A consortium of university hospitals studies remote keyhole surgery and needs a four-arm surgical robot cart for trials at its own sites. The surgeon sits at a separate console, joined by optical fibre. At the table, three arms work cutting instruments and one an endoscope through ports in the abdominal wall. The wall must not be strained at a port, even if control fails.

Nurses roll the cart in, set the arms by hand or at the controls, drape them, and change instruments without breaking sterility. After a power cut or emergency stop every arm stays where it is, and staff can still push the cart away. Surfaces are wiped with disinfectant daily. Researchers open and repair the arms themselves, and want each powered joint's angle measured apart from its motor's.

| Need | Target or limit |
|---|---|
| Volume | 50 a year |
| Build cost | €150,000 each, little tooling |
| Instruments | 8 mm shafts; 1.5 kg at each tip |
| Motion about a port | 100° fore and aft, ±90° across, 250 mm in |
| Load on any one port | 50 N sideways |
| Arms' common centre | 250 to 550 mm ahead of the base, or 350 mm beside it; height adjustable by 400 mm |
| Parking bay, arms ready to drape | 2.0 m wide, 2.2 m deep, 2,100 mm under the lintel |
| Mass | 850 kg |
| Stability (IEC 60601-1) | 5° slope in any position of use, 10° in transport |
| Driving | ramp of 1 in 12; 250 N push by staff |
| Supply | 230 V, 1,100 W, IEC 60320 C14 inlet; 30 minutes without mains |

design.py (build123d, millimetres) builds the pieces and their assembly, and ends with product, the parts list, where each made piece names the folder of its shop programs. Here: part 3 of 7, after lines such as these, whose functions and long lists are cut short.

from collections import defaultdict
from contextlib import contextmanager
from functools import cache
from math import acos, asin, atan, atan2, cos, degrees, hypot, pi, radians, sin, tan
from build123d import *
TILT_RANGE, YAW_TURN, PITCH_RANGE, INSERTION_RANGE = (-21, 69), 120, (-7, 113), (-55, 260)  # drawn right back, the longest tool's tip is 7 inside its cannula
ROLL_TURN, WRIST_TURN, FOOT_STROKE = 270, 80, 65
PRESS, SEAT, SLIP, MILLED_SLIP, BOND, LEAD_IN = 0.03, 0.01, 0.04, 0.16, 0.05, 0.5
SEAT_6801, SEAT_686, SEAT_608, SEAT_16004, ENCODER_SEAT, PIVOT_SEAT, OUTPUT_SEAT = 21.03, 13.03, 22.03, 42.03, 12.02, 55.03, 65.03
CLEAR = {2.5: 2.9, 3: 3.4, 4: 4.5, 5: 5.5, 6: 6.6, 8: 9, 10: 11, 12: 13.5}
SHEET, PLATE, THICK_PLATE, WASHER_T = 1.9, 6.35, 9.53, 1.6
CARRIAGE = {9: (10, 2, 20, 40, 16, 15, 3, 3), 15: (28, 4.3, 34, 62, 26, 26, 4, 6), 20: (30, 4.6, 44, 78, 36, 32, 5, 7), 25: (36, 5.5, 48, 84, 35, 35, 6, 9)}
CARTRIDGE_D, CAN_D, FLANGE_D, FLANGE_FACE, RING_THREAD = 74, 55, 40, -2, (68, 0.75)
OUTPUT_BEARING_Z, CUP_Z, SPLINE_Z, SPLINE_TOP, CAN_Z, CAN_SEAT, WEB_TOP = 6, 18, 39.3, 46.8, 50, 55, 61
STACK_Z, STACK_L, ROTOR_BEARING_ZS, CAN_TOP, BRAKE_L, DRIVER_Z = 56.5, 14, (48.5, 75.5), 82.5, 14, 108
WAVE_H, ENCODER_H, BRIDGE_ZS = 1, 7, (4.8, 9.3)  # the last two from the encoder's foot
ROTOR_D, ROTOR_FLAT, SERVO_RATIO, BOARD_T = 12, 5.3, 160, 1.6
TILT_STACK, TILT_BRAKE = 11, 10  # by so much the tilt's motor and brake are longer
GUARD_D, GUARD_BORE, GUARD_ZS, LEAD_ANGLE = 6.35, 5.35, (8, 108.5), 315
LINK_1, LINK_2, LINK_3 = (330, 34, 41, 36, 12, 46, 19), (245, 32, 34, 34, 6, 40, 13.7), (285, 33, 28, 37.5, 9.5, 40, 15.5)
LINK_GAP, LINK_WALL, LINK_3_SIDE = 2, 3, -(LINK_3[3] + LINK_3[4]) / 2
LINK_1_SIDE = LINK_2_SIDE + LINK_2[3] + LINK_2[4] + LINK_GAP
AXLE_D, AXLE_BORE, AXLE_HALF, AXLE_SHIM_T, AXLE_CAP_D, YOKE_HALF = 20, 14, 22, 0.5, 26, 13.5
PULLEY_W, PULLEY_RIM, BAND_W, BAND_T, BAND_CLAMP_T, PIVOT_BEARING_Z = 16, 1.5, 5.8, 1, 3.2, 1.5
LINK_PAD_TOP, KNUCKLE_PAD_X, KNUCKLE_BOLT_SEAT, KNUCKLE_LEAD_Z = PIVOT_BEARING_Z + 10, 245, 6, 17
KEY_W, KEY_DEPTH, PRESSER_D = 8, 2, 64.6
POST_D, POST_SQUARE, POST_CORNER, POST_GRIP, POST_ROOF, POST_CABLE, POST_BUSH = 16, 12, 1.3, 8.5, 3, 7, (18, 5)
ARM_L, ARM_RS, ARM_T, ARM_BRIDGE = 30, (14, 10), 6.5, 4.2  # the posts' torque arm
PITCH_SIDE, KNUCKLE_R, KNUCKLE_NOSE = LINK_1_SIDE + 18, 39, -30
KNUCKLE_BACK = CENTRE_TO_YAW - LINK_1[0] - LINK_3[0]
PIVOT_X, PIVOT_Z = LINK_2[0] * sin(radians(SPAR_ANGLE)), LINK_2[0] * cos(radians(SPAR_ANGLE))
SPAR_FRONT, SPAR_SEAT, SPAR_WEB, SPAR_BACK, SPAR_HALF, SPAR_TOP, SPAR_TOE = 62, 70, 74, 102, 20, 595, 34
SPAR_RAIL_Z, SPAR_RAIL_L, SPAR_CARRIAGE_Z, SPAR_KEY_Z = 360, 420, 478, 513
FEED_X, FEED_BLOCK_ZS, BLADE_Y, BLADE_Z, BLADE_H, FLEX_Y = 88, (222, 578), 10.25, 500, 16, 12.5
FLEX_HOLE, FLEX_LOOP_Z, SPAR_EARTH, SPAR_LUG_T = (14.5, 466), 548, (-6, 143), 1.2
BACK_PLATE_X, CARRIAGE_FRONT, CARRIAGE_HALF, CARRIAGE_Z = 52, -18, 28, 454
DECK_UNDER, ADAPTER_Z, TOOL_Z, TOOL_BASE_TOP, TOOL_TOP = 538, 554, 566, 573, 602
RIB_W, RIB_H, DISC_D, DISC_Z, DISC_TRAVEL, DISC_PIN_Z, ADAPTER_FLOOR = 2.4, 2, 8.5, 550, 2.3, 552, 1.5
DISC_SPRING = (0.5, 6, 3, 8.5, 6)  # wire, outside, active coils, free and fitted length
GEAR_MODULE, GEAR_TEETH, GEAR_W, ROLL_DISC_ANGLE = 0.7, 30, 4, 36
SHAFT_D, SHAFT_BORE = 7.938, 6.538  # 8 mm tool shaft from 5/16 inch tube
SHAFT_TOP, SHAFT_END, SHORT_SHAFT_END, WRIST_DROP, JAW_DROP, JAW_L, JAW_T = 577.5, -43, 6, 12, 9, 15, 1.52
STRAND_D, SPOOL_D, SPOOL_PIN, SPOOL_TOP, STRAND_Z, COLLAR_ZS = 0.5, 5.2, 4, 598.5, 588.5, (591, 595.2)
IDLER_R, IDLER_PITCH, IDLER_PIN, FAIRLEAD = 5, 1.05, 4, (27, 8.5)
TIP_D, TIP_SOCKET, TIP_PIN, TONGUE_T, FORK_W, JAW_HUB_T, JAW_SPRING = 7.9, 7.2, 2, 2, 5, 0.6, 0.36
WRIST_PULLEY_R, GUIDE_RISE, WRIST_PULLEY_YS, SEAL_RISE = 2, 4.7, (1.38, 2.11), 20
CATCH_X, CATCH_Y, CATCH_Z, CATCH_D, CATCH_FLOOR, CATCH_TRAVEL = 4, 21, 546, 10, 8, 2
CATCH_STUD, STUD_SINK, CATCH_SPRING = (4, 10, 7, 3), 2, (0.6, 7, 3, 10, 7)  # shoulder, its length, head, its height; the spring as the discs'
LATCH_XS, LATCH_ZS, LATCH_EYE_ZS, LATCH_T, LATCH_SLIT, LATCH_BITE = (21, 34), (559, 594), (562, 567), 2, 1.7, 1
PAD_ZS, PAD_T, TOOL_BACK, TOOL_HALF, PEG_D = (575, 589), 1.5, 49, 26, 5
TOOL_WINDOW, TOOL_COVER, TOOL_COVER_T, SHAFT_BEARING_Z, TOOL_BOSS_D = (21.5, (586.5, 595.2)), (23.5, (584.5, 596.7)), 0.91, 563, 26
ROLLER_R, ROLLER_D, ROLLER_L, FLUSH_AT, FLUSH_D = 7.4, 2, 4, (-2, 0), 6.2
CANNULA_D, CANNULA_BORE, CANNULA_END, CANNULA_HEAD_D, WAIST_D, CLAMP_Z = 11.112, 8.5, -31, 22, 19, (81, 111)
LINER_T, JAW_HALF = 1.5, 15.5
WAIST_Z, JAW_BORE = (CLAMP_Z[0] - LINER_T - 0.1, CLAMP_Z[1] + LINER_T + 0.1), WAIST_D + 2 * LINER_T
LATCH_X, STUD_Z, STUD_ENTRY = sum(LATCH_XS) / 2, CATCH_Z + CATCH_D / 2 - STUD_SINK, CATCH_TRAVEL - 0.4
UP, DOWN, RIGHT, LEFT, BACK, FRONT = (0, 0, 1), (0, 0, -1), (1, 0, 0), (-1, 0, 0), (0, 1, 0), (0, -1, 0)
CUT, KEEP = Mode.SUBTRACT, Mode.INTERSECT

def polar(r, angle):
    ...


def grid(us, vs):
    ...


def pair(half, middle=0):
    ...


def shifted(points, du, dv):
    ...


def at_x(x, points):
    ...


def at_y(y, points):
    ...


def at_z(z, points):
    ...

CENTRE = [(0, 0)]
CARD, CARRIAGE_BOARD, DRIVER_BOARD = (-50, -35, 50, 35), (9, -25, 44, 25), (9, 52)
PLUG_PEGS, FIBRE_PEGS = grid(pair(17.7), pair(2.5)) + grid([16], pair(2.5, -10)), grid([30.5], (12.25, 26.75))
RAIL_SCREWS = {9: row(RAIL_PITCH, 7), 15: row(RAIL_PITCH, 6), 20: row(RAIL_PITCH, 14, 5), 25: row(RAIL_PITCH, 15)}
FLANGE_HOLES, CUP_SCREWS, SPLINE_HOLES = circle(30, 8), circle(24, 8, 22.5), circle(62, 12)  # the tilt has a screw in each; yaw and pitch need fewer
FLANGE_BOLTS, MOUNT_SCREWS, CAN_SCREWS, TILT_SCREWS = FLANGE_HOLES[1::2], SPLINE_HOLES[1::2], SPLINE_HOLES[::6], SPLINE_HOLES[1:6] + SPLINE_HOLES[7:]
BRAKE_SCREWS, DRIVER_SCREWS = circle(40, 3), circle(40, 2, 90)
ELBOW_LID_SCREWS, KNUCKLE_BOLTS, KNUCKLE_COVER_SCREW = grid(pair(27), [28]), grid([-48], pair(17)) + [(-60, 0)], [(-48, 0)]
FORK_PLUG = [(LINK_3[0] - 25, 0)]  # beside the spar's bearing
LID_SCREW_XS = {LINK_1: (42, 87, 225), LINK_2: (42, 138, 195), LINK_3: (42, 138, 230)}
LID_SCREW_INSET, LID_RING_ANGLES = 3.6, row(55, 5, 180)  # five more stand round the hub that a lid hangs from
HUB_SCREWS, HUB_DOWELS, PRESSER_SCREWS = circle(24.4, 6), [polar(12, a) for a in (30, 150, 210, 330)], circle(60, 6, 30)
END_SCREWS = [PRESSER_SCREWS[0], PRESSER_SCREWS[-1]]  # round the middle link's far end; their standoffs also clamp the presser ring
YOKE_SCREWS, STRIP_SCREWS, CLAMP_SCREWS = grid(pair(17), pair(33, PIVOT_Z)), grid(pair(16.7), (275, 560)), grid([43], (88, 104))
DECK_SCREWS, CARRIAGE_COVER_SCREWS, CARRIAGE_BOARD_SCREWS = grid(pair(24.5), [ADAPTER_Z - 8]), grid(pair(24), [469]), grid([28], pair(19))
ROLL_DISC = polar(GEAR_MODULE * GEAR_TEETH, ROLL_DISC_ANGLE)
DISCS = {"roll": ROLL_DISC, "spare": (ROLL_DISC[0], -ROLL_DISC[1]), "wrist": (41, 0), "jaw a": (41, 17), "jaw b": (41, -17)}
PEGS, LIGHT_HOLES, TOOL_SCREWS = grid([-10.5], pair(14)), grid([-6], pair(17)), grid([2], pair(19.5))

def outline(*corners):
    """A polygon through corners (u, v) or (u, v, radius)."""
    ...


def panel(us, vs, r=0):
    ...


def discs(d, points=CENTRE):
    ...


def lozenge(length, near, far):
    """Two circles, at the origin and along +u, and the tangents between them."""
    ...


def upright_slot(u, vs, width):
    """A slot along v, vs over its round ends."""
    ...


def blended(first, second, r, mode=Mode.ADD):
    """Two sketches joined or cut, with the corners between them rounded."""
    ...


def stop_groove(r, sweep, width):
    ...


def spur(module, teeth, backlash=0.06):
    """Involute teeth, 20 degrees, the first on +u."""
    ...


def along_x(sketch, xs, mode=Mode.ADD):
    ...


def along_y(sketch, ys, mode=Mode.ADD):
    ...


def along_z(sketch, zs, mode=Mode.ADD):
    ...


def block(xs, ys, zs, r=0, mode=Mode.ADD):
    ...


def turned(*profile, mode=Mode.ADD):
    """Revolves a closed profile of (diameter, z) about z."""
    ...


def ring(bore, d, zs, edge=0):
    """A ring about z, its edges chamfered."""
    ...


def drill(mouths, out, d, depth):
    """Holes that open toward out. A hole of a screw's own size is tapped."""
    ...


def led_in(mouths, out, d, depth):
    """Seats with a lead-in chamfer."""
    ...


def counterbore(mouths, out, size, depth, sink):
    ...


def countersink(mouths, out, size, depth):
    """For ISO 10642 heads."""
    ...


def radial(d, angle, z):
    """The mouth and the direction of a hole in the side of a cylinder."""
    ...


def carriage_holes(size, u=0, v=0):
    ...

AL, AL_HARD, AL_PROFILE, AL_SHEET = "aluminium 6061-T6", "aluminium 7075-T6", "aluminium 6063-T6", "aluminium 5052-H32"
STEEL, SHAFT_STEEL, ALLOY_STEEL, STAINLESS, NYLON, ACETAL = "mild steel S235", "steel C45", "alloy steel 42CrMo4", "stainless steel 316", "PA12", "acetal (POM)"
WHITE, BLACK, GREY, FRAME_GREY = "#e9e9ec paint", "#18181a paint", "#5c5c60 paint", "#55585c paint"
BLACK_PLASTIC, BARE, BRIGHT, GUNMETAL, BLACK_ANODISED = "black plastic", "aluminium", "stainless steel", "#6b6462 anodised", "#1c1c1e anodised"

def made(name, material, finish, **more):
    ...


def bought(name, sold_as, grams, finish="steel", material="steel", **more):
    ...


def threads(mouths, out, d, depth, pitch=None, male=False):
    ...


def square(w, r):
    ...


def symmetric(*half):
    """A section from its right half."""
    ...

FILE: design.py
@made("Motor plate", AL, BARE)
def make_motor_plate():
    z = ROTOR_BEARING_ZS[0]
    with BuildPart() as plate:
        turned((70 + SLIP, 44), (CARTRIDGE_D, 44), (CARTRIDGE_D, CAN_Z), (50, CAN_Z), (50, CAN_Z + 1.5), (27, CAN_Z + 1.5), (27, z + 5), (21.6, z + 5), (SEAT_6801, z + 4.7), (SEAT_6801, z), (18.5, z),
               (18.5, SPLINE_TOP + 0.6), (53, SPLINE_TOP + 0.6), (53, SPLINE_TOP), (70 + SLIP, SPLINE_TOP))
        drill(at_z(CAN_Z, SPLINE_HOLES), UP, CLEAR[3], 4)
    return plate.part


def motor_can(longer=0):
    """The rear bearing's outer ring slides in it against a wave washer; the front bearing alone locates the rotor."""
    z, bore, stack, top = ROTOR_BEARING_ZS[1] + longer, 50 + BOND, STACK_Z + STACK_L + longer, CAN_TOP + longer
    with BuildPart() as can:
        turned((bore + 1, CAN_Z), (CARTRIDGE_D, CAN_Z), (CARTRIDGE_D, CAN_SEAT - LEAD_IN), (CARTRIDGE_D - 1, CAN_SEAT), (CAN_D, CAN_SEAT), (CAN_D, top - LEAD_IN), (CAN_D - 1, top), (17, top),
               (17, z + 5 + WAVE_H), (SEAT_6801, z + 5 + WAVE_H), (SEAT_6801, z + 0.3), (21.6, z), (47.6, z), (47.6, stack), (bore, stack), (bore, CAN_Z + LEAD_IN))
        drill(at_z(CAN_SEAT, TILT_SCREWS), UP, CLEAR[3], 5)
        counterbore(at_z(CAN_SEAT, CAN_SCREWS), UP, 3, 5, 3.2)
        drill(at_z(top, BRAKE_SCREWS), UP, 3, 6)
        drill(*radial(CAN_D, LEAD_ANGLE, stack + 2.5), 3.5, 4.5)  # the stator's leads
    return can.part


@made("Motor can", AL, BARE)
def make_motor_can():
    return motor_can()


@made("Tilt motor can", AL, BARE)
def make_tilt_motor_can():
    return motor_can(TILT_STACK)


def rotor_shaft(motor=0, brake=0):
    d, end, low, high = ROTOR_D + SEAT, ROTOR_D - BOND, ROTOR_BEARING_ZS[0], ROTOR_BEARING_ZS[1] + motor
    stack, top = STACK_Z + STACK_L + motor, CAN_TOP + BRAKE_L + motor + brake + 2.1
    with BuildPart() as shaft:
        turned((8, 35), (11.2, 35), (end, 35.4), (end, low - 1), (d, low - 0.5), (d, low + 5), (14.5, low + 5), (14.5, STACK_Z), (26 - BOND, STACK_Z), (26 - BOND, stack), (29, stack), (29, stack + 1.5),
               (14.5, stack + 1.5), (14.5, high), (d, high), (d, high + 5.5), (end, high + 6), (end, top - 0.4), (11.2, top), (8, top))
        for zs in ((35, SPLINE_TOP - 0.3), (CAN_TOP + motor + 1, top)):
            block((ROTOR_FLAT - 0.02, 7), pair(7), zs, mode=CUT)  # drives the wave generator and the brake's hub
    return shaft.part


@made("Rotor shaft", SHAFT_STEEL, "blackened steel")
def make_rotor_shaft():
    return rotor_shaft()


@made("Tilt rotor shaft", SHAFT_STEEL, "blackened steel")
def make_tilt_rotor_shaft():
    return rotor_shaft(TILT_STACK, TILT_BRAKE)


@made("Encoder bridge", AL, BARE)
def make_encoder_bridge():
    """Located on the reader's two posts, it carries the joint ring's hub in a bearing, and on its two pads the driver board, whose leads clear it by 1.
    The reader's screws are tightened once it has centred the reader on the ring."""
    (low, high), top = BRIDGE_ZS, DRIVER_Z - CAN_TOP - BRAKE_L
    with BuildPart() as bridge:
        along_z(symmetric((4, -24, 3), (10, 0, 20), (4, 24, 3)), BRIDGE_ZS)
        along_z(discs(5, DRIVER_SCREWS), (high, top))
        drill(at_z(low, CENTRE), DOWN, ENCODER_SEAT, ENCODER_BEARING[2])
        drill(at_z(low, CENTRE), DOWN, 10.8, high - low)
        drill(at_z(low, DRIVER_SCREWS), DOWN, 5.02, ENCODER_H - low)
        drill(at_z(low, DRIVER_SCREWS), DOWN, CLEAR[2.5], top - low)
    return bridge.part


@made("Driver board", "FR4", "green")
def make_driver_board():
    with BuildPart() as board:
        ring(*DRIVER_BOARD, (0, BOARD_T))
        drill(at_z(BOARD_T, DRIVER_SCREWS), UP, 2.7, BOARD_T)
        drill(at_z(BOARD_T, PLUG_PEGS), UP, 1.7, BOARD_T)
    return board.part


# ======== Yaw knuckle and links: x along the link, z outward across the arm
KNUCKLE_WEB = PITCH_SIDE - WEB_TOP


@made("Knuckle", AL, WHITE)
def make_knuckle():
    r, back = KNUCKLE_R, KNUCKLE_BACK
    with BuildPart() as knuckle:
        block((KNUCKLE_NOSE, back), pair(r), (KNUCKLE_WEB, LINK_1_SIDE))
        along_z(discs(2 * r, [(KNUCKLE_NOSE, 0)]), (KNUCKLE_WEB, LINK_1_SIDE))
        block((back - 10, back), pair(r), (0, KNUCKLE_WEB))
        along_x(discs(2 * r), (back - 10, back))
        drill(at_z(LINK_1_SIDE, CENTRE), UP, CARTRIDGE_D + 0.1, LINK_1_SIDE - PITCH_SIDE + CAN_SEAT)
        drill(at_z(KNUCKLE_WEB, CENTRE), DOWN, CAN_D + 1, 10)
        drill(at_z(KNUCKLE_WEB, MOUNT_SCREWS), DOWN, CLEAR[3], 10)
        drill(at_z(KNUCKLE_WEB, [polar(30, -LEAD_ANGLE)]), DOWN, 6.5, 10)  # for the stator's lead
        drill(at_z(KNUCKLE_WEB, KNUCKLE_COVER_SCREW), DOWN, 3, 9)
        drill(at_z(LINK_1_SIDE, KNUCKLE_BOLTS), UP, 5, 16)
        drill(at_z(LINK_1_SIDE, KNUCKLE_CABLE), UP, 7, LINK_1_SIDE - KNUCKLE_WEB)
        drill(at_x(back, CENTRE), RIGHT, FLANGE_D + SLIP, -FLANGE_FACE)
        drill(at_x(back, CENTRE), RIGHT, 13, 10)
        drill(at_x(back, FLANGE_BOLTS), RIGHT, CLEAR[5], 10)
    return knuckle.part


KNUCKLE_CABLE = grid([-36], pair(27))


def knuckle_hull(r, back, top):
    with BuildPart() as hull:
        section = outline((-r, top), (-r, -r, r - 0.5), (r, -r, r - 0.5), (r, top))
        along_x(section, (KNUCKLE_NOSE, back))
        revolve(Plane.YZ.offset(KNUCKLE_NOSE) * outline((0, top), (0, -r), (r, -r, r - 0.5), (r, top)), Axis((KNUCKLE_NOSE, 0, 0), UP), 180)
    return hull.part


@made("Knuckle cover", NYLON, WHITE)
def make_knuckle_cover():
    outside = knuckle_hull(KNUCKLE_R, KNUCKLE_BACK - 10.2, KNUCKLE_WEB)
    with BuildPart() as cover:
        add(outside)
        add(knuckle_hull(KNUCKLE_R - 2, KNUCKLE_BACK, KNUCKLE_WEB + 1), mode=CUT)
        along_z(discs(11, KNUCKLE_COVER_SCREW), (-KNUCKLE_R, KNUCKLE_WEB))
        add(outside, mode=KEEP)
        drill(at_z(KNUCKLE_WEB, KNUCKLE_COVER_SCREW), UP, CLEAR[3], 3)
        drill(at_z(KNUCKLE_WEB - 3, KNUCKLE_COVER_SCREW), UP, 7.5, 70)
    return cover.part


def link_plan(link, inset=0):
    return lozenge(link[0], link[1] - inset, link[2] - inset)


def lid_screws(link):
    """Those round a hub lead its tilting moment straight into the tray: 76 N m from a push of 150 N on the cannula."""
    length, near, far = link[:3]
    round_hub = [] if link is LINK_1 else [polar(near - LID_SCREW_INSET, angle) for angle in LID_RING_ANGLES]
    return [(x, s * (near + (far - near) * x / length - LID_SCREW_INSET)) for x in LID_SCREW_XS[link] for s in (-1, 1)] + round_hub


def tensioner(link):
    return link[0] / 2, link[5] / 2 - 3.5

def link_tray(link, floor, bearing_at=None, bolted_from=None):
    """A tray with bosses for its lid; its floor rises at bearing_at to seat a crossed roller bearing, and past bolted_from to carry the arm on the knuckle."""
    room = blended(link_plan(link, LINK_WALL), discs(5.6, lid_screws(link)), 5, CUT)
    along_z(link_plan(link), (0, link[3]))
    drill(at_z(link[3], lid_screws(link)), UP, 2.5, 9.5)
    drill(at_z(0, [tensioner(link)]), DOWN, 4.5, floor)  # a key reaches the band's tensioner with the lid on
    if bearing_at is None:
        return along_z(room, (floor, link[3]), CUT)
    top, at = LINK_PAD_TOP, [(bearing_at, 0)]
    pads = panel((bearing_at - 30, bearing_at + 50) if bearing_at else (-50, 30), pair(50))
    if bolted_from:
        pads += panel((bolted_from, link[0] + 50), pair(50))
    along_z(room, (top, link[3]), CUT)
    along_z(blended(room, pads, 5, CUT), (floor, top), CUT)
    along_z(discs(PRESSER_D + 0.4, at), (top, link[3]), CUT)
    led_in(at_z(top, at), UP, PIVOT_SEAT, 10)
    drill(at_z(top, at), UP, 49, top)
    drill(at_z(top, shifted(PRESSER_SCREWS, bearing_at, 0)), UP, 2.5, 8.5)


@made("Presser ring", "stainless steel 304", BRIGHT)
def make_presser_ring():
    """Clamps a pivot bearing's outer ring on its lip"""
    with BuildPart() as part:
        ring(49, PRESSER_D, (0, SHEET))
        drill(at_z(SHEET, PRESSER_SCREWS), UP, CLEAR[2.5], SHEET)
    return part.part


@made("Pivot spacer", AL_HARD, BARE)
def make_pivot_spacer():
    """Lies on the next link's lid; the hub's screws clamp the bearing's inner ring between it and the hub's shoulder"""
    return plain(30.1, 36, (-LINK_GAP, PIVOT_BEARING_Z), 0.3)


def link_lid(link, bevel, part):
    top = link[3] + link[4]
    along_z(link_plan(link), (link[3], top))
    chamfer(part.edges().group_by(Axis.Z)[-1], bevel)
    counterbore(at_z(top, lid_screws(link)), UP, 2.5, link[4], link[4] - 2.5)


def arm_plan(grow=0):
    return lozenge(ARM_L, ARM_RS[0] + grow, ARM_RS[1] + grow)


@made("Torque arm", ALLOY_STEEL, "blackened steel")
def make_torque_arm():
    """Hardened, and pressed on a post's square. The peak of 98 N m gives 390 MPa on its flats, and 25 MPa in the lid's pocket"""
    with BuildPart() as arm:
        along_z(arm_plan(), (-ARM_T, 0))
        along_z(discs(2 * ARM_RS[0] - 1), (-POST_GRIP, -ARM_T))
        along_z(square(POST_SQUARE - PRESS, POST_CORNER), (-POST_GRIP, 0), CUT)
        block((0, 2 * ARM_L), pair(2), (-POST_GRIP, -ARM_BRIDGE), mode=CUT)  # cable way
    return arm.part


def post_socket(at, top):
    """Takes a post's torque arm, and lets its cable out toward the link's middle."""
    roof = top - POST_ROOF
    along_z(at * arm_plan(BOND), (roof - POST_GRIP - 1, roof), CUT)
    along_z(at * Pos(ARM_L) * lozenge(22, 2, 2), (roof - POST_GRIP - 1, roof - ARM_BRIDGE), CUT)
    countersink([(at.position.X, 0, top)], UP, 3, POST_ROOF)


def hub_socket(link):
    top, t = link[3] + link[4], link[4]
    drill(at_z(top, CENTRE), UP, 30 + SLIP, 1)
    drill(at_z(top, CENTRE), UP, POST_BUSH[0], t)
    drill(at_z(top, HUB_SCREWS), UP, 3, t)
    drill(at_z(top, HUB_DOWELS), UP, 3.98, t)


def axle_seat(face, out):
    """In a cheek of the fork, from its inner face. The lip behind the outer ring leaves the cap's opening.
    A push of 150 N on the spar's top and the band's peak pull together give 3.6 kN on a bearing."""
    mouth = [(LINK_3[0], 0, face)]
    led_in(mouth, out, SEAT_16004, B16004[2])
    drill(mouth, out, 37, B16004[2] + 0.4)
    drill(mouth, out, AXLE_CAP_D + 0.6, LINK_3[4])


@made("Yaw link", AL, WHITE)
def make_yaw_link():
    length, top = LINK_1[0], LINK_PAD_TOP
    with BuildPart() as link:
        link_tray(LINK_1, 4, 0, KNUCKLE_PAD_X)
        drill(at_z(top, [(length, 0)]), UP, CARTRIDGE_D + 0.1, top)
        counterbore(at_z(top, shifted(KNUCKLE_BOLTS, length, 0)), UP, 5, top, top - KNUCKLE_BOLT_SEAT)
        drill(at_z(top, shifted(KNUCKLE_CABLE, length, 0)), UP, 7, top)
    return link.part


@made("Yaw link lid", AL, WHITE)
def make_yaw_link_lid():
    under, top = LINK_1[3], LINK_1[3] + LINK_1[4]
    with BuildPart() as lid:
        link_lid(LINK_1, 9, lid)
        along_z(blended(link_plan(LINK_1, 9), panel((-50, 48), pair(50)), 8.5, CUT), (under, top - 6), CUT)
        post_socket(Pos(), top)
        drill(at_z(top, [(PORT_BUTTON_X, 0)]), UP, 12.1, 6)
    return lid.part


PORT_BUTTON_X = 200


@made("Middle link", AL, WHITE)
def make_middle_link():
    with BuildPart() as link:
        link_tray(LINK_2, 3, LINK_2[0])
    return link.part


@made("Middle link lid", AL, WHITE)
def make_middle_link_lid():
    top, far_end = LINK_2[3] + LINK_2[4], Pos(LINK_2[0]) * Rot(0, 0, 180)
    with BuildPart() as lid:
        link_lid(LINK_2, 3, lid)
        hub_socket(LINK_2)
        along_z(far_end * arm_plan(5), (top - POST_ROOF - ARM_T, LINK_2[3]))
        post_socket(far_end, top)
        counterbore(at_z(top, shifted(END_SCREWS, LINK_2[0], 0)), UP, 2.5, LINK_2[4], LINK_2[4] - 2.5)
    return lid.part


@made("Fork link", AL, WHITE)
def make_fork_link():
    length, cheek = LINK_3[0], LINK_3[4]
    with BuildPart() as link:
        link_tray(LINK_3, cheek)
        along_z(lozenge(length - 55, 25, 21), (3, cheek), CUT)
        block((length - 30, length + 40), pair(40), (cheek, LINK_3[3]), mode=CUT)
        axle_seat(cheek, UP)
    return link.part


@made("Fork link lid", AL, WHITE)
def make_fork_link_lid():
    under, top = LINK_3[3], LINK_3[3] + LINK_3[4]
    with BuildPart() as lid:
        link_lid(LINK_3, 3, lid)
        hub_socket(LINK_3)
        block((50, LINK_3[0] - 55), pair(20), (under, top - 4), 8, CUT)
        axle_seat(under, DOWN)
        countersink(at_z(top, FORK_PLUG), UP, 3, 0.5)
        drill(at_z(top, FORK_PLUG), UP, 3, LINK_3[4])
    return lid.part


def key_seat(d, z):
    """The slot that takes the band's key and with it the band's pull, and the hole for the screw of its clamp."""
    block(pair((KEY_W + SLIP) / 2), (d / 2 - KEY_DEPTH, d), pair(PULLEY_W / 2 + PULLEY_RIM, z), mode=CUT)
    drill(*radial(d, 90, z), 4, 10.5)


@made("Drive pulley", AL_HARD, BARE)
def make_drive_pulley():
    d, z, face = LINK_1[5], LINK_1[6] + PULLEY_W, PITCH_SIDE - LINK_1_SIDE
    with BuildPart() as pulley:
        turned((FLANGE_D + SLIP, face), (d + 2 * PULLEY_RIM, face), (d + 2 * PULLEY_RIM, LINK_1[6]), (d, LINK_1[6]), (d, z), (9, z), (9, face - FLANGE_FACE), (FLANGE_D + SLIP, face - FLANGE_FACE))
        counterbore(at_z(z, FLANGE_BOLTS), UP, 5, PULLEY_W, 7)
        key_seat(d, z - PULLEY_W / 2)
    return pulley.part


HUB_SCREW_SEAT = 22.5


def hub_pulley(link, rim=0):
    """Turns in this link's bearing and carries the next link, which four dowels clock and drive"""
    d, z, journal, shoulder = link[5], link[6], 30 + 2 * SEAT, PIVOT_BEARING_Z + 10
    with BuildPart() as pulley:
        turned((POST_D + 0.5, -2.9), (29.4, -2.9), (journal, -2.6), (journal, shoulder), (35, shoulder), (35, z), (d, z), (d, z + PULLEY_W),
               (31, z + PULLEY_W), (31, z + PULLEY_W - 2), (POST_D + 0.5, z + PULLEY_W - 2))
        drill(at_z(-2.9, HUB_DOWELS), DOWN, 4.02, 7.5)
        if rim:
            ring(35, d + 2 * rim, (z - rim, z))
        counterbore(at_z(z + PULLEY_W, HUB_SCREWS), UP, 3, 45, z + PULLEY_W - HUB_SCREW_SEAT)
        key_seat(d, z + PULLEY_W / 2)
    return pulley.part


@made("Pitch hub", AL_HARD, BARE)
def make_pitch_hub():
    return hub_pulley(LINK_1, PULLEY_RIM)


@made("Elbow hub", AL_HARD, BARE)
def make_elbow_hub():
    return hub_pulley(LINK_2)


def post_pulley(link, holder):
    """Runs in a bush in this link's lid, and reaches through the hub to the lid of the link before, which holds its square still.
    It is hardened to 38 HRC and yields at 1050 MPa; the pitch's peak gives 640 at the flats"""
    d, z, top = link[5], link[6], link[3] + link[4] + LINK_GAP + holder[3] + holder[4] - POST_ROOF
    neck, rim = top - POST_GRIP - 1, d + 2 * PULLEY_RIM
    with BuildPart() as post:
        turned((0, z - PULLEY_RIM), (rim, z - PULLEY_RIM), (rim, z), (d, z), (d, z + PULLEY_W), (POST_D, z + PULLEY_W), (POST_D, neck), (0, neck))
        along_z(square(POST_SQUARE, POST_CORNER), (neck, top))
        drill(at_z(top - 5, CENTRE), UP, 6, top)
        drill(at_x(POST_SQUARE / 2, [(0, top - POST_CABLE)]), RIGHT, 3.5, POST_SQUARE)  # cable way
        drill(at_z(top, CENTRE), UP, 3, 5)
        key_seat(d, z + PULLEY_W / 2)
    return post.part


@made("Pitch post", ALLOY_STEEL, "blackened steel")
def make_pitch_post():
    return post_pulley(LINK_2, LINK_1)


@made("Elbow post", ALLOY_STEEL, "blackened steel")
def make_elbow_post():
    return post_pulley(LINK_3, LINK_2)


DOWEL_R, DOWEL_ANGLE, SPAR_ANCHOR = 15, 235, 160  # angles from +x toward +z


@made("Spar pulley", AL_HARD, BARE)
def make_spar_pulley():
    with BuildPart() as pulley:
        ring(AXLE_D - PRESS, LINK_3[5], pair(PULLEY_W / 2))
        drill(at_z(PULLEY_W / 2, [polar(DOWEL_R, DOWEL_ANGLE - SPAR_ANCHOR + 90)]), UP, 3.98, PULLEY_W)
        key_seat(LINK_3[5], 0)
    return pulley.part


def band_clamp(link):
    """Keeps the band's key down in its slot."""
    r = link[5] / 2 + BAND_T
    with BuildPart() as clamp:
        block(pair(5.5), (r - 2, r + BAND_CLAMP_T), pair(PULLEY_W / 2))
        along_z(discs(2 * r), pair(PULLEY_W / 2), CUT)
        countersink(at_y(r + BAND_CLAMP_T, CENTRE), BACK, 4, BAND_CLAMP_T + 1)
    return clamp.part


@made("Large band clamp", AL_HARD, BARE)
def make_large_band_clamp():
    return band_clamp(LINK_1)


@made("Small band clamp", AL_HARD, BARE)
def make_small_band_clamp():
    return band_clamp(LINK_2)


@made("Pulley guard", NYLON, WHITE)
def make_pulley_guard():
    """Closes the fork's end between the yoke's cheeks, and keeps fingers from the band."""
    length, zs = LINK_3[0], pair(PULLEY_W / 2 - 0.6, LINK_3[6] + PULLEY_W / 2)
    rim = lambda outer, inner, xs: (link_plan(LINK_3, outer) - link_plan(LINK_3, inner)) & panel(xs, pair(40))
    with BuildPart() as guard:
        along_z(rim(0.4, 2.6, (length - 30, length + 40)), zs)
        along_z(rim(0.4, LINK_WALL + 1.6, (length - 30, length - 26)), zs)
        along_z(rim(LINK_WALL, LINK_WALL + 1.6, (length - 43, length - 30)), zs)
        block((length - 26, length + 40), pair(40), pair(1.6, sum(zs) / 2), mode=CUT)  # the cable's way to the spar
    return guard.part


STEEL_BAND = "twin steel drive band, ten plies of 0.1 hard-rolled 1.4310, yield 1500 MPa, with wedge tensioner and two welded-on keys, made to length"


def band(link):
    """Its ten plies bend singly, to 480 MPa; they are drawn as one, and closed through the tensioner"""
    r, (x, y) = link[5] / 2, tensioner(link)
    with BuildPart() as loop:
        for zs in ((0, BAND_W), (PULLEY_W - BAND_W, PULLEY_W)):
            along_z(lozenge(link[0], r + BAND_T, r + BAND_T), zs)
        along_z(lozenge(link[0], r, r), (0, PULLEY_W), CUT)
        block(pair(8, x), (2 * y - r, r + BAND_T), (0, PULLEY_W))
        drill(at_z(0, [(x, y)]), DOWN, 3.4, 3)
    return loop.part


@bought("Drive band", STEEL_BAND, 88, BRIGHT, "stainless spring steel 301", flexible=True)
def make_drive_band():
    return band(LINK_1)


@bought("Middle band", STEEL_BAND, 71, BRIGHT, "stainless spring steel 301", flexible=True)
def make_middle_band():
    return band(LINK_2)


@bought("Fork band", STEEL_BAND, 78, BRIGHT, "stainless spring steel 301", flexible=True)
def make_fork_band():
    return band(LINK_3)


def band_key(link):
    """Welded through all plies of both strips; at the pitch's peak of 4 kN it bears on its slot with 150 MPa."""
    r = link[5] / 2
    with BuildPart() as key:
        along_z(discs(2 * r) & panel(pair(KEY_W / 2), (r - KEY_DEPTH, r + 1)), pair(PULLEY_W / 2))
        along_z(discs(2 * (r + BAND_T)) & panel(pair(KEY_W / 2), pair(KEY_DEPTH, r)), pair(PULLEY_W / 2 - BAND_W - 0.1))  # the clamp's seat, between the strips
        drill(at_y(r + BAND_T, CENTRE), BACK, CLEAR[4], KEY_DEPTH + BAND_T)
    return key.part


@bought("Large band key", STEEL_BAND, 1.7, BRIGHT, "stainless steel 304")
def make_large_band_key():
    return band_key(LINK_1)


@bought("Small band key", STEEL_BAND, 1.7, BRIGHT, "stainless steel 304")
def make_small_band_key():
    return band_key(LINK_2)


@made("Spar axle", "stainless steel 303", BRIGHT)
def make_spar_axle():
    with BuildPart() as axle:
        ring(AXLE_BORE, AXLE_D + SEAT, pair(AXLE_HALF), 0.4)
    return axle.part


@made("Axle cap", "stainless steel 303", BRIGHT)
def make_axle_cap():
    with BuildPart() as cap:
        turned((0, -6), (AXLE_BORE - 1, -6), (AXLE_BORE - BOND, -5.5), (AXLE_BORE - BOND, 0), (AXLE_CAP_D, 0), (AXLE_CAP_D, 1.5), (AXLE_CAP_D - 1, 2), (0, 2))
    return cap.part


# ======== Spar, from the remote centre
YOKE_Z = 128


@made("Spar yoke", AL, WHITE)
def make_spar_yoke():
    face, pivot = SPAR_BACK + 4, [(PIVOT_X, PIVOT_Z)]
    lug = [(SPAR_BACK, 36, 0), (face, 36, 0), (face, 28, 7), (PIVOT_X + 17, 15, 14)]
    with BuildPart() as yoke:
        along_y(outline(*[(x, PIVOT_Z - z, r) for x, z, r in lug], *[(x, PIVOT_Z + z, r) for x, z, r in lug[::-1]]), pair(YOKE_HALF))
        block((face, PIVOT_X + 20), pair(PULLEY_W / 2 + 0.05), pair(40, PIVOT_Z), mode=CUT)
        block((SPAR_BACK, face), pair(SPAR_HALF), (YOKE_Z, PIVOT_Z + 39))
        drill(at_y(20, pivot), BACK, AXLE_D - PRESS, 40)
        drill(at_y(20, shifted(pivot, *polar(DOWEL_R, DOWEL_ANGLE))), BACK, 3.98, 40)
        drill(at_x(face, YOKE_SCREWS), RIGHT, CLEAR[3], 4)
        drill(at_x(face, [(0, PIVOT_Z - 22)]), RIGHT, 9, 4)
    return yoke.part


FEED_BLOCK_SCREWS = grid(pair(9), [5])


@made("Spar", AL, WHITE)
def make_spar():
    with BuildPart() as spar:
        along_y(outline((SPAR_TOE, 77), (73, 77, 6), (SPAR_BACK, 114, 10), (SPAR_BACK, SPAR_TOP), (SPAR_FRONT, SPAR_TOP, 4), (SPAR_FRONT, 116, 7), (SPAR_TOE, 116)), pair(SPAR_HALF))
        along_x(panel(pair(14), (140, 589), 5), (SPAR_FRONT, SPAR_SEAT), CUT)
        along_x(panel(pair(14), (135, 592), 5), (SPAR_WEB, SPAR_BACK), CUT)
        along_x(upright_slot(BLADE_Y, (BLADE_Z - INSERTION_RANGE[1], BLADE_Z + BLADE_H - INSERTION_RANGE[0]), 7.3), (SPAR_SEAT, SPAR_WEB), CUT)  # its ends stop the carriage
        block((SPAR_TOE, 50.5), pair(6.05), (70, 120), mode=CUT)
        counterbore(at_y(SPAR_HALF, CLAMP_SCREWS), BACK, 3, 15, 6)
        drill(at_x(SPAR_SEAT, shifted(grid([0], RAIL_SCREWS[9]), 0, SPAR_RAIL_Z)), LEFT, 3, 4)
        countersink(at_x(SPAR_SEAT, [p for z in FEED_BLOCK_ZS for p in shifted(FEED_BLOCK_SCREWS, 0, z)]), LEFT, 3, 4)
        drill(at_x(SPAR_BACK, YOKE_SCREWS), RIGHT, 3, 9)
        drill(at_x(SPAR_BACK, STRIP_SCREWS), RIGHT, 2.5, 8)
        drill(at_z(SPAR_TOP, [(FEED_X, 0)]), UP, 12.1, 3)
        drill(at_x(SPAR_WEB, [SPAR_EARTH]), RIGHT, 3, SPAR_WEB - SPAR_SEAT)
    return spar.part


@made("Spar strip", ACETAL, BLACK_PLASTIC)
def make_spar_strip():
    with BuildPart() as strip:
        along_x(panel(pair(SPAR_HALF), (244, SPAR_TOP - 1), 4), (SPAR_BACK, SPAR_BACK + 11))
        chamfer(strip.edges().group_by(Axis.X)[-1], 3)
        along_x(panel(pair(12), (250, 586), 5), (SPAR_BACK, SPAR_BACK + 8), CUT)  # room for the flex loop
        counterbore(at_x(SPAR_BACK + 11, STRIP_SCREWS), RIGHT, 2.5, 11, 8)
        drill(at_x(SPAR_BACK + 11, [(0, SPAR_KEY_Z)]), RIGHT, 14, 3)
    return strip.part


FEED_MOTOR_SCREWS, FEED_NUT_SCREWS = grid([0], pair(9)), grid([0], pair(10.3))


@made("Feed block", AL, BARE)
def make_feed_block():
    """One carries the insertion motor, one the screw's far bearing"""
    with BuildPart() as part:
        block((SPAR_WEB - FEED_X, 10), pair(13.5), (0, 10), 1)
        drill(at_z(10, CENTRE), UP, SEAT_686, 10)
        drill(at_z(10, FEED_MOTOR_SCREWS), UP, CLEAR[2.5], 10)
        drill(at_x(SPAR_WEB - FEED_X, FEED_BLOCK_SCREWS), LEFT, 3, 9)
    return part.part


CARRIAGE_X = SPAR_SEAT - CARRIAGE[9][0]
BLADE_SCREWS = grid([BLADE_Y], pair(4, BLADE_Z + BLADE_H / 2))


@made("Nut bracket", AL, BARE)
def make_nut_bracket():
    zs = (BLADE_Z, BLADE_Z + BLADE_H)
    with BuildPart() as bracket:
        block((SPAR_WEB + 3, FEED_X + 10), pair(13.5), zs)
        along_x(upright_slot(BLADE_Y, zs, 6.5), (CARRIAGE_X, SPAR_WEB + 3))
        block((CARRIAGE_X, FEED_X + 10), (FLEX_Y, 14), pair(3.3, sum(zs) / 2), mode=CUT)  # the flex is bonded in this groove, clear of the spar's slot
        block((CARRIAGE_X, SPAR_SEAT - 1), (FLEX_Y, 14), zs, mode=CUT)
        drill(at_z(zs[1], [(FEED_X, 0)]), UP, 14.5, BLADE_H)
        drill(at_z(zs[1], shifted(FEED_NUT_SCREWS, FEED_X, 0)), UP, CLEAR[3], BLADE_H)
        drill(at_x(CARRIAGE_X, BLADE_SCREWS), LEFT, 3, 9.5)
    return bracket.part


CLAMP_BOLT, CLAMP_LIP, CLAMP_HEEL = [(21, sum(CLAMP_Z) / 2)], -2.5, -5.95


@made("Cannula clamp", AL_HARD, BLACK_ANODISED)
def make_cannula_clamp():
    """The fixed jaw. With the liner it fills the waist of the cannula's head, and so sets the remote centre on the cannula."""
    with BuildPart() as clamp:
        along_z(outline((CLAMP_LIP, 0), (5, 0), (14, CLAMP_HEEL), (SPAR_TOE, CLAMP_HEEL), (SPAR_TOE, JAW_HALF), (CLAMP_LIP, JAW_HALF, 2)), CLAMP_Z)
        block((SPAR_TOE, 50), (CLAMP_HEEL, 6.05), CLAMP_Z)
        along_z(discs(JAW_BORE), CLAMP_Z, CUT)
        drill(at_y(JAW_HALF, CLAMP_BOLT), BACK, 4, 23)
        drill(at_y(7, CLAMP_SCREWS), BACK, 3, 14)
    return clamp.part


@made("Cannula jaw", AL_HARD, BLACK_ANODISED)
def make_cannula_jaw():
    """Rocks on its heel: one turn of the wing screw opens the mouth by 2, and the cannula comes out sideways."""
    heel = SPAR_TOE - 1
    with BuildPart() as jaw:
        along_z(outline((CLAMP_LIP, -JAW_HALF, 2), (heel, -JAW_HALF), (heel, CLAMP_HEEL), (heel - 4, CLAMP_HEEL), (heel - 7, -7, 7), (13.5, -7, 7), (5, -1.4), (CLAMP_LIP, -1.4)), CLAMP_Z)
        along_z(discs(JAW_BORE), CLAMP_Z, CUT)
        drill(at_y(-JAW_HALF, CLAMP_BOLT), FRONT, 4.8, 10)
    return jaw.part


@made("Cannula liner", NYLON, BLACK_PLASTIC)
def make_cannula_liner():
    """Gas-sterilised and used once. The drape is bonded round its rim, so jaws and wing screw stay under the drape.
    It also insulates the cannula from the arm, with 1.5 of wall and 8 of creepage"""
    (low, high), t = CLAMP_Z, LINER_T
    with BuildPart() as liner:
        along_z(discs(CANNULA_HEAD_D + 13) & panel((CLAMP_LIP - t, 30), pair(30)), (low - t, high + t))
        along_z(panel((CLAMP_LIP, 30), pair(30)) - discs(JAW_BORE), CLAMP_Z, CUT)
        along_z(discs(WAIST_D), (low - t, high + t), CUT)
    return liner.part


CANNULA_SEAT, CANNULA_NECK, NECK_GROOVE_D, CANNULA_TOP = 80, (118, 124), 16, 135
VALVE_Z, VALVE_FLANGE, SEAL_FLANGE, CANNULA_RIM, CAP_THREAD, CAP_RELIEF = 128.7, 1.5, 4, 133.5, (18, 0.75), (18.2, 2.5)


@made("Cannula head", STAINLESS, BRIGHT, threads=threads([(0, 0, CANNULA_RIM)], UP, CAP_THREAD[0], CANNULA_RIM - CANNULA_NECK[1], CAP_THREAD[1], male=True))
def make_cannula_head():
    d, socket, thread, (low, high), (neck, collar) = CANNULA_HEAD_D, CANNULA_D + 0.09, CAP_THREAD[0], WAIST_Z, CANNULA_NECK
    with BuildPart() as head:
        turned((socket, 68), (14, 68), (d, 75), (d, low), (WAIST_D, low), (WAIST_D, high), (d, high), (d, neck), (NECK_GROOVE_D, neck), (NECK_GROOVE_D, collar), (thread, collar), (thread, CANNULA_RIM - 0.6),
               (thread - 1.2, CANNULA_RIM), (14.8, CANNULA_RIM), (14, CANNULA_RIM - 0.7), (14, VALVE_Z), (12, VALVE_Z), (12, 115), (CANNULA_BORE, 112), (CANNULA_BORE, CANNULA_SEAT), (socket, CANNULA_SEAT))
    return head.part


@made("Seal cap", "stainless steel 303", BRIGHT, threads=threads([(0, 0, CANNULA_NECK[1])], DOWN, CAP_THREAD[0], 7, CAP_THREAD[1]))
def make_seal_cap():
    """Screwed down on the head's rim, it shuts seal and valve in and squeezes their flanges by 13%."""
    thread, skirt, (relief, width) = CAP_THREAD[0], CANNULA_NECK[1], CAP_RELIEF
    with BuildPart() as cap:
        turned((thread, skirt), (21, skirt), (21, CANNULA_TOP - 1), (19, CANNULA_TOP), (11, CANNULA_TOP), (9.5, CANNULA_TOP - 0.75), (9.5, CANNULA_RIM),
               (relief, CANNULA_RIM), (relief, CANNULA_RIM - width), (thread, CANNULA_RIM - width))
    return cap.part


@made("Cannula tube", STAINLESS, BRIGHT)
def make_cannula_tube():
    """For 8 mm laparoscopic tools; its mouth is eased inside, where the shaft bears, and tapered outside."""
    with BuildPart() as tube:
        turned((CANNULA_BORE, CANNULA_END + 2), (CANNULA_BORE + 0.7, CANNULA_END), (CANNULA_D - 1, CANNULA_END), (CANNULA_D, CANNULA_END + 3), (CANNULA_D, CANNULA_SEAT), (CANNULA_BORE, CANNULA_SEAT))
    return tube.part


# ======== Carriage
PLATE_SCREWS = [(y, z) for z, y in carriage_holes(9, SPAR_CARRIAGE_Z)]
PLATE_SINK = 4.7


@made("Carriage plate", AL, WHITE)
def make_carriage_plate():
    x, t = BACK_PLATE_X, CARRIAGE_X - BACK_PLATE_X
    with BuildPart() as plate:
        along_x(panel(pair(38), (428, 612), 20), (x, CARRIAGE_X))
        counterbore(at_x(x, PLATE_SCREWS + BLADE_SCREWS), LEFT, 3, t, PLATE_SINK)
        drill(at_x(x, DECK_SCREWS), LEFT, CLEAR[3], t)
        counterbore(at_x(CARRIAGE_X, CARRIAGE_COVER_SCREWS), RIGHT, 3, t, 1.5)
        drill(at_x(x, [FLEX_HOLE]), LEFT, 7, t)
    return plate.part


def carriage_plan(inset=0, back=BACK_PLATE_X, channel=True):
    """The tool's shaft lies in a channel down its front."""
    x, y, r = CARRIAGE_FRONT + inset, CARRIAGE_HALF - inset, 12 - inset
    with BuildSketch() as plan:
        add(outline((x, -y, r), (back, -y), (back, y), (x, y, r)))
        if channel:
            add(Pos(-30, 0) * lozenge(30, 6 + inset, 6 + inset), mode=CUT)
    return plan.sketch


def catch_slot(side, width, near, far):
    """Round a catch's stud, which is pressed in from near to far."""
    return upright_slot(CATCH_X, sorted((side * (CATCH_Y - far - width / 2), side * (CATCH_Y - near + width / 2))), width)


@made("Motor deck", AL, WHITE)
def make_motor_deck():
    with BuildPart() as deck:
        along_z(carriage_plan(), (DECK_UNDER, ADAPTER_Z))
        drill(at_z(DECK_UNDER, DISCS.values()), DOWN, 10, 6)  # M10 x 1 for the gearheads' noses
        drill(at_z(ADAPTER_Z, DISCS.values()), UP, 10.5, ADAPTER_Z - DECK_UNDER - 6)
        drill(at_z(ADAPTER_Z, PEGS), UP, PEG_D + 0.2, 6)
        drill(at_x(BACK_PLATE_X, DECK_SCREWS), RIGHT, 3, 7)
        for s in (-1, 1):
            drill([(CATCH_X, s * CARRIAGE_HALF, CATCH_Z)], (0, s, 0), CATCH_D + 0.1, CARRIAGE_HALF - CATCH_FLOOR)
            along_z(catch_slot(s, CATCH_STUD[0] + 0.1, 0.05, CATCH_TRAVEL - 0.05), (CATCH_Z, ADAPTER_Z), CUT)  # its ends stop the stud
    return deck.part


@made("Catch button", ACETAL, "#e9e9ec plastic")
def make_catch_button():
    """Slides in the deck's side with the stud that holds the adapter down; pinching the two with 7 N frees the adapter"""
    inner, outer = CATCH_FLOOR + CATCH_SPRING[4] - CATCH_Y, CARRIAGE_HALF + CATCH_TRAVEL - CATCH_Y
    with BuildPart() as button:
        turned((0, inner), (CATCH_D - 1, inner), (CATCH_D, inner + LEAD_IN), (CATCH_D, outer - LEAD_IN), (CATCH_D - 1, outer), (0, outer))
        drill(*radial(CATCH_D, 0, 0), 3, CATCH_D)
        block((CATCH_D / 2 - STUD_SINK, CATCH_D), pair(CATCH_D), pair(2.6), mode=CUT)
    return button.part


@made("Catch spring", "stainless steel 304", BRIGHT)
def make_catch_spring():
    wire, d, _, _, fitted = CATCH_SPRING
    return plain(d - 2 * wire, d, (0, fitted))


CARRIAGE_BOARD_Z = 461


@made("Carriage cover", NYLON, WHITE)
def make_carriage_cover():
    with BuildPart() as cover:
        along_z(carriage_plan(), (CARRIAGE_Z, DECK_UNDER))
        along_z(carriage_plan(1.8, BACK_PLATE_X + 1), (CARRIAGE_Z + 2, DECK_UNDER), CUT)
        along_x(discs(7, CARRIAGE_COVER_SCREWS), (BACK_PLATE_X - 7, BACK_PLATE_X))
        drill(at_x(BACK_PLATE_X, CARRIAGE_COVER_SCREWS), RIGHT, 2.3, 7)
        along_z(discs(7, CARRIAGE_BOARD_SCREWS), (CARRIAGE_Z + 2, CARRIAGE_BOARD_Z))
        drill(at_z(CARRIAGE_BOARD_Z, CARRIAGE_BOARD_SCREWS), UP, 2.3, 5.8)
        drill(at_z(CARRIAGE_Z, LIGHT_HOLES), DOWN, 8, 2)  # lets the board's light out
    return cover.part


@made("Carriage light", "acrylic", "#58a8ff plastic")
def make_carriage_light():
    with BuildPart() as light:
        along_z(carriage_plan(back=12), (CARRIAGE_Z - 4, CARRIAGE_Z))
    return light.part


@made("Carriage board", "FR4", "green")
def make_carriage_board():
    with BuildPart() as board:
        block(CARRIAGE_BOARD[::2], CARRIAGE_BOARD[1::2], (0, BOARD_T))
        drill(at_z(BOARD_T, CARRIAGE_BOARD_SCREWS), UP, 3.2, BOARD_T)
    return board.part


def tang(z, d):
    """Leaves a driving rib on a round end at z. It lies beside the axis, and so fits its slot one way only."""
    for ys in ((-d, 0), (RIB_W, d)):
        block(pair(d), ys, (z - RIB_H, z), mode=CUT)


def tang_slot(z, d):
    block(pair(d), (-0.05, RIB_W + 0.05), (z, z + RIB_H + 0.2), mode=CUT)


@made("Drive disc", "stainless steel 303", BRIGHT)
def make_drive_disc():
    """Slides on the motor's shaft, whose cross pin drives and keeps it. It gives way as adapter or tool latch on, and springs up when the creeping motor brings rib and slot in line."""
    with BuildPart() as disc:
        ring(3.03, DISC_D, (DISC_Z, ADAPTER_Z + 6))
        tang(ADAPTER_Z + 6, DISC_D)
        along_x(upright_slot(0, (DISC_PIN_Z - 0.75, DISC_PIN_Z + DISC_TRAVEL + 0.75), 1.54), pair(DISC_D), CUT)
    return disc.part


@made("Disc spring", "stainless steel 304", BRIGHT)
def make_disc_spring():
    wire, d, _, _, fitted = DISC_SPRING
    return plain(d - 2 * wire, d, (0, fitted))


@made("Adapter disc", ACETAL, "white plastic")
def make_adapter_disc():
    z = ADAPTER_Z + 4
    with BuildPart() as disc:
        turned((0, z), (13, z), (13, z + 5), (10, z + 5), (10, TOOL_Z + 2.2), (0, TOOL_Z + 2.2))
        tang_slot(z, 13)
        tang(TOOL_Z + 2.2, 10)
    return disc.part


@made("Sterile adapter", NYLON, BLACK_PLASTIC)
def make_sterile_adapter():
    """Gas-sterilised and used once. The deck's two studs snap over its ledges beside the tool's shaft, and each takes 110 N of the peak thrust, at 12 MPa.
    Two barbs hold the tool's latches; the pegs and the back wall keep the tool from tilting."""
    x, wall, barb, head = BACK_PLATE_X - 0.1, TOOL_HALF + 0.2, LATCH_EYE_ZS[0] + 0.1, CATCH_STUD[2] + 0.4
    under, ledge = ADAPTER_Z + ADAPTER_FLOOR, STUD_Z + CATCH_STUD[1] - 0.1
    with BuildPart() as adapter:
        along_z(carriage_plan(back=x), (under, TOOL_Z))
        block((TOOL_BACK + 0.2, x), pair(CARRIAGE_HALF), (TOOL_Z, TOOL_TOP - 2))
        along_z(discs(PEG_D, PEGS), (ADAPTER_Z - 4, TOOL_Z + 3.5))
        drill(at_z(ADAPTER_Z, DISCS.values()), DOWN, 13.5, 9.3)
        drill(at_z(TOOL_Z, DISCS.values()), UP, 10.5, 3)
        drill(at_z(TOOL_Z, CENTRE), UP, TOOL_BOSS_D + 0.5, TOOL_Z - SHAFT_BEARING_Z + 0.3)
        for s in (-1, 1):
            block(pair((LATCH_XS[1] - LATCH_XS[0]) / 2 + 0.4, LATCH_X), sorted((s * (TOOL_HALF - 2 * LATCH_T), s * wall)), (LATCH_ZS[0] - 1, TOOL_Z), mode=CUT)
            along_x(outline(*[(s * y, z) for y, z in ((wall, barb), (TOOL_HALF - LATCH_BITE, barb), (TOOL_HALF - LATCH_BITE, barb + 1.2), (wall, TOOL_Z))]), pair(3.5, LATCH_X))
            along_z(catch_slot(s, head, STUD_ENTRY, CATCH_TRAVEL + 0.2), (under, ledge), CUT)
            along_z(catch_slot(s, head + 0.4, 0, CATCH_TRAVEL + 0.2), (ledge, ledge + CATCH_STUD[3] + 0.7), CUT)
            with Locations((CATCH_X, s * (CATCH_Y - STUD_ENTRY), under)):
                Cone(head / 2 + 1.6, head / 2 - 0.4, 2.8, align=(Align.CENTER, Align.CENTER, Align.MIN), mode=CUT)  # leads the stud's head in
    return adapter.part


@made("Adapter floor", "PC", BLACK_PLASTIC)
def make_adapter_floor():
    """Shuts the five discs in."""
    top = ADAPTER_Z + ADAPTER_FLOOR
    with BuildPart() as floor:
        along_z(carriage_plan(back=BACK_PLATE_X - 0.1), (ADAPTER_Z, top))
        drill(at_z(top, DISCS.values()), UP, DISC_D + 1, ADAPTER_FLOOR)
        drill(at_z(top, PEGS), UP, PEG_D + 0.3, ADAPTER_FLOOR)
        drill(at_z(top, grid([CATCH_X], pair(CATCH_Y - STUD_ENTRY))), UP, 11, ADAPTER_FLOOR)
    return floor.part


# ======== Tool
PINION_ANGLE = ROLL_DISC_ANGLE + 180 / GEAR_TEETH


def roll_groove():
    """One lies in the base and one in the gear over it. A loose roller in both ends the roll after a turn and a half, and the motor homes on it."""
    return stop_groove(ROLLER_R, ROLL_TURN - 2, ROLLER_D + 0.4)

@made("Tool base", "PPSU", "#e9e9ec plastic")
def make_tool_base():
    """Strands and thrust push the shaft up with 590 N at most: its bearing goes in from below, against a shoulder."""
    t = TOOL_BASE_TOP - TOOL_Z
    with BuildPart() as base:
        along_z(carriage_plan(2, TOOL_BACK, False), (TOOL_Z, TOOL_BASE_TOP))
        along_z(discs(TOOL_BOSS_D), (SHAFT_BEARING_Z, TOOL_Z))
        for y in pair(TOOL_HALF):
            block((LATCH_XS[0] - 2, LATCH_XS[1] + 2), pair(2 * LATCH_T, y), (TOOL_Z, TOOL_BASE_TOP), 3.3, CUT)  # room for the latches
        drill(at_z(TOOL_Z, DISCS.values()), DOWN, 12.5, 4.2)
        drill(at_z(TOOL_Z, DISCS.values()), DOWN, 8.2, t)
        drill(at_z(TOOL_Z, PEGS), DOWN, PEG_D + 0.3, t)
        led_in(at_z(SHAFT_BEARING_Z, CENTRE), DOWN, SEAT_608, B608[2])
        drill(at_z(TOOL_BASE_TOP, CENTRE), UP, 18, t)
        counterbore(at_z(TOOL_Z, TOOL_SCREWS), DOWN, 3, t, 4)
        along_z(Pos(*ROLL_DISC) * Rot(0, 0, PINION_ANGLE) * roll_groove(), (TOOL_BASE_TOP - 1.9, TOOL_BASE_TOP), CUT)
    return base.part


IDLER, LEAD_AT, CEILING, TOOL_EDGE_R = (IDLER_R, STRAND_Z - IDLER_R), (0, 0), STRAND_Z + IDLER_PITCH + 0.05, 5
FAIRLEADS = grid([FAIRLEAD[0]], pair(FAIRLEAD[1]))


def tool_housing(lead):
    """Milled from solid: two cheeks hold the idlers' pin close on both sides of the pulleys, and the roof bears the spools. A window in its back bares the capstans.
    A tongue of each side wall is a latch, whose eye takes a barb of the adapter: the hand that pinches the two with 9 N lifts the tool."""
    back, inside, cheek = TOOL_BACK - 2, TOOL_HALF - LATCH_T, 3 * IDLER_PITCH + 0.15
    vault = [(34, 14, 2), (17.5, 14, 4.9), (17.5, inside, 4.9), (back, inside, 4.9)]
    with BuildPart() as housing:
        along_z(carriage_plan(2, TOOL_BACK, False), (TOOL_BASE_TOP, TOOL_TOP))
        fillet(housing.edges().group_by(Axis.Z)[-1], TOOL_EDGE_R)
        along_z(discs(24) + panel((5.3, back), pair(inside), 4.9), (TOOL_BASE_TOP, SHAFT_TOP + 0.5), CUT)
        along_z(panel((11.5, back), pair(inside), 4.9) + Pos(-2.5) * lozenge(18, cheek, cheek), (TOOL_BASE_TOP, CEILING), CUT)
        along_z(outline(*vault, *[(x, -y, r) for x, y, r in vault[::-1]]), (TOOL_BASE_TOP, COLLAR_ZS[1] + 0.2), CUT)
        drill(at_z(CEILING, DISCS.values()), DOWN, SPOOL_PIN + 0.1, SPOOL_TOP + 0.5 - CEILING)
        drill(at_z(TOOL_BASE_TOP, TOOL_SCREWS), DOWN, 2.3, 9)
        for s in (-1, 1):
            wall = sorted((s * inside, s * TOOL_HALF))
            along_y(panel(LATCH_XS, (LATCH_ZS[0], TOOL_BASE_TOP)) - panel(pair(4.5, LATCH_X), LATCH_EYE_ZS, 0.9), wall)
            for x in (LATCH_XS[0] - LATCH_SLIT / 2, LATCH_XS[1] + LATCH_SLIT / 2):
                along_y(upright_slot(x, (TOOL_Z, LATCH_ZS[1]), LATCH_SLIT), pair(2 * LATCH_T, s * TOOL_HALF), CUT)
        if lead:
            drill(at_z(TOOL_TOP, [LEAD_AT]), UP, 8.1, TOOL_TOP - SHAFT_TOP)
        else:
            drill(at_y(30, [IDLER]), BACK, IDLER_PIN - PRESS, 60)
            drill(at_z(CEILING, FAIRLEADS), DOWN, IDLER_PIN - PRESS, 11)
            drill(at_z(TOOL_TOP, [FLUSH_AT]), UP, FLUSH_D, TOOL_TOP - CEILING)
            along_x(panel(pair(TOOL_WINDOW[0]), TOOL_WINDOW[1], 1.7), (back - 1.5, TOOL_BACK), CUT)
            along_x(tool_cover_plan(0.15), (TOOL_BACK - TOOL_COVER_T, TOOL_BACK), CUT)
    return housing.part


def tool_cover_plan(play=0):
    half, (low, high) = TOOL_COVER
    return panel(pair(half + play), (low - play, high + play), 2 + play)


@made("Tool cover", "stainless steel 304", BRIGHT)
def make_tool_cover():
    """Bonded into the window's rebate once the strands are taut"""
    with BuildPart() as cover:
        along_x(tool_cover_plan(), (TOOL_BACK - TOOL_COVER_T, TOOL_BACK))
    return cover.part


@made("Latch pad", "PPSU", BLACK_PLASTIC)
def make_latch_pad():
    """The raised button on a latch, which a gloved finger finds."""
    with BuildPart() as pad:
        block(pair((LATCH_XS[1] - LATCH_XS[0]) / 2), pair((PAD_ZS[1] - PAD_ZS[0]) / 2), (0, PAD_T), 2)
    return pad.part


@made("Tool housing", "PPSU", "#e9e9ec plastic")
def make_tool_housing():
    return tool_housing(lead=False)


@made("Camera housing", "PPSU", "#e9e9ec plastic")
def make_camera_housing():
    return tool_housing(lead=True)


@made("Spool", "stainless steel 303", BRIGHT)
def make_spool():
    z, d, drum = TOOL_Z + 0.2, 8 + PRESS, STRAND_Z - 3
    with BuildPart() as spool:
        turned((0, z), (12, z), (12, z + 3.9), (d, z + 3.9), (d, SHAFT_TOP), (7.6, SHAFT_TOP + 0.5), (7.6, drum), (SPOOL_D, drum), (SPOOL_D, STRAND_Z),
               (SPOOL_PIN, STRAND_Z), (SPOOL_PIN, SPOOL_TOP - 0.5), (SPOOL_PIN - 1, SPOOL_TOP), (0, SPOOL_TOP))
        drill(*radial(SPOOL_D, 0, drum + 1), 1.2, SPOOL_D)  # takes the first strand's crimped end
        tang_slot(z, 12)
    return spool.part


@made("Capstan", "stainless steel 303", BRIGHT)
def make_capstan():
    """The spool's upper half. With the housing screwed down, a pin in its three holes winds up the slack through the window, and the set screw goes into the hole that faces out.
    Its key holds the capstan while a torque driver in the spool's slot gives both strands 30 N, at 0.086 N m, and then locks it."""
    low, high = COLLAR_ZS
    with BuildPart() as capstan:
        turned((SPOOL_PIN + 0.03, STRAND_Z), (SPOOL_D, STRAND_Z), (SPOOL_D, low), (11, low), (11, high), (SPOOL_PIN + 0.03, high))
        for angle in (0, 120, 240):
            drill(*radial(11, angle, (low + high) / 2), 3, 5.5)
        drill(at_z(high, [(-3.6, 0)]), UP, 1.2, high - low)  # takes the second strand's crimped end
    return capstan.part


@made("Shaft collar", STAINLESS, BRIGHT)
def make_shaft_collar():
    """Welded to the tool's shaft; it leads the thrust into the bearing's inner ring"""
    return plain(8, 11, (SHAFT_BEARING_Z - 4, SHAFT_BEARING_Z), 0.2)


@made("Roll gear", "stainless steel 303", BRIGHT)
def make_roll_gear():
    with BuildPart() as gear:
        along_z(spur(GEAR_MODULE, GEAR_TEETH), (0, GEAR_W))
        drill(at_z(GEAR_W, CENTRE), UP, 8, GEAR_W)
        along_z(roll_groove(), (0, 2), CUT)
    return gear.part


def tool_shaft(end):
    """Hard-drawn tube; its black is an oxide, which has no film to scrape off."""
    with BuildPart() as shaft:
        ring(SHAFT_BORE, SHAFT_D, (end, SHAFT_TOP))
        drill(at_z(end, CENTRE), DOWN, TIP_SOCKET, 2.5)
    return shaft.part


@made("Long shaft", STAINLESS, "blackened steel")
def make_long_shaft():
    return tool_shaft(SHAFT_END)


@made("Short shaft", STAINLESS, "blackened steel")
def make_short_shaft():
    return tool_shaft(SHORT_SHAFT_END)


STRAND_R, RIM_R, CLEVIS_BORE, EAR_R, FORK_TOP = (SPOOL_D + STRAND_D) / 2, SPOOL_D / 2 + STRAND_D, 6.4, 2.7, GUIDE_RISE - WRIST_DROP + 2.8
STRAND_PLANES = {"wrist": (0, 0), "jaw a": (-WRIST_PULLEY_YS[0], WRIST_PULLEY_YS[1]), "jaw b": (-WRIST_PULLEY_YS[1], WRIST_PULLEY_YS[0])}


def strand_lane(use, s):
    """Where the strand that passes the wrist pin on side s runs up through the clevis."""
    return s * (STRAND_R if use == "wrist" else -WRIST_PULLEY_R), STRAND_PLANES[use][s > 0]
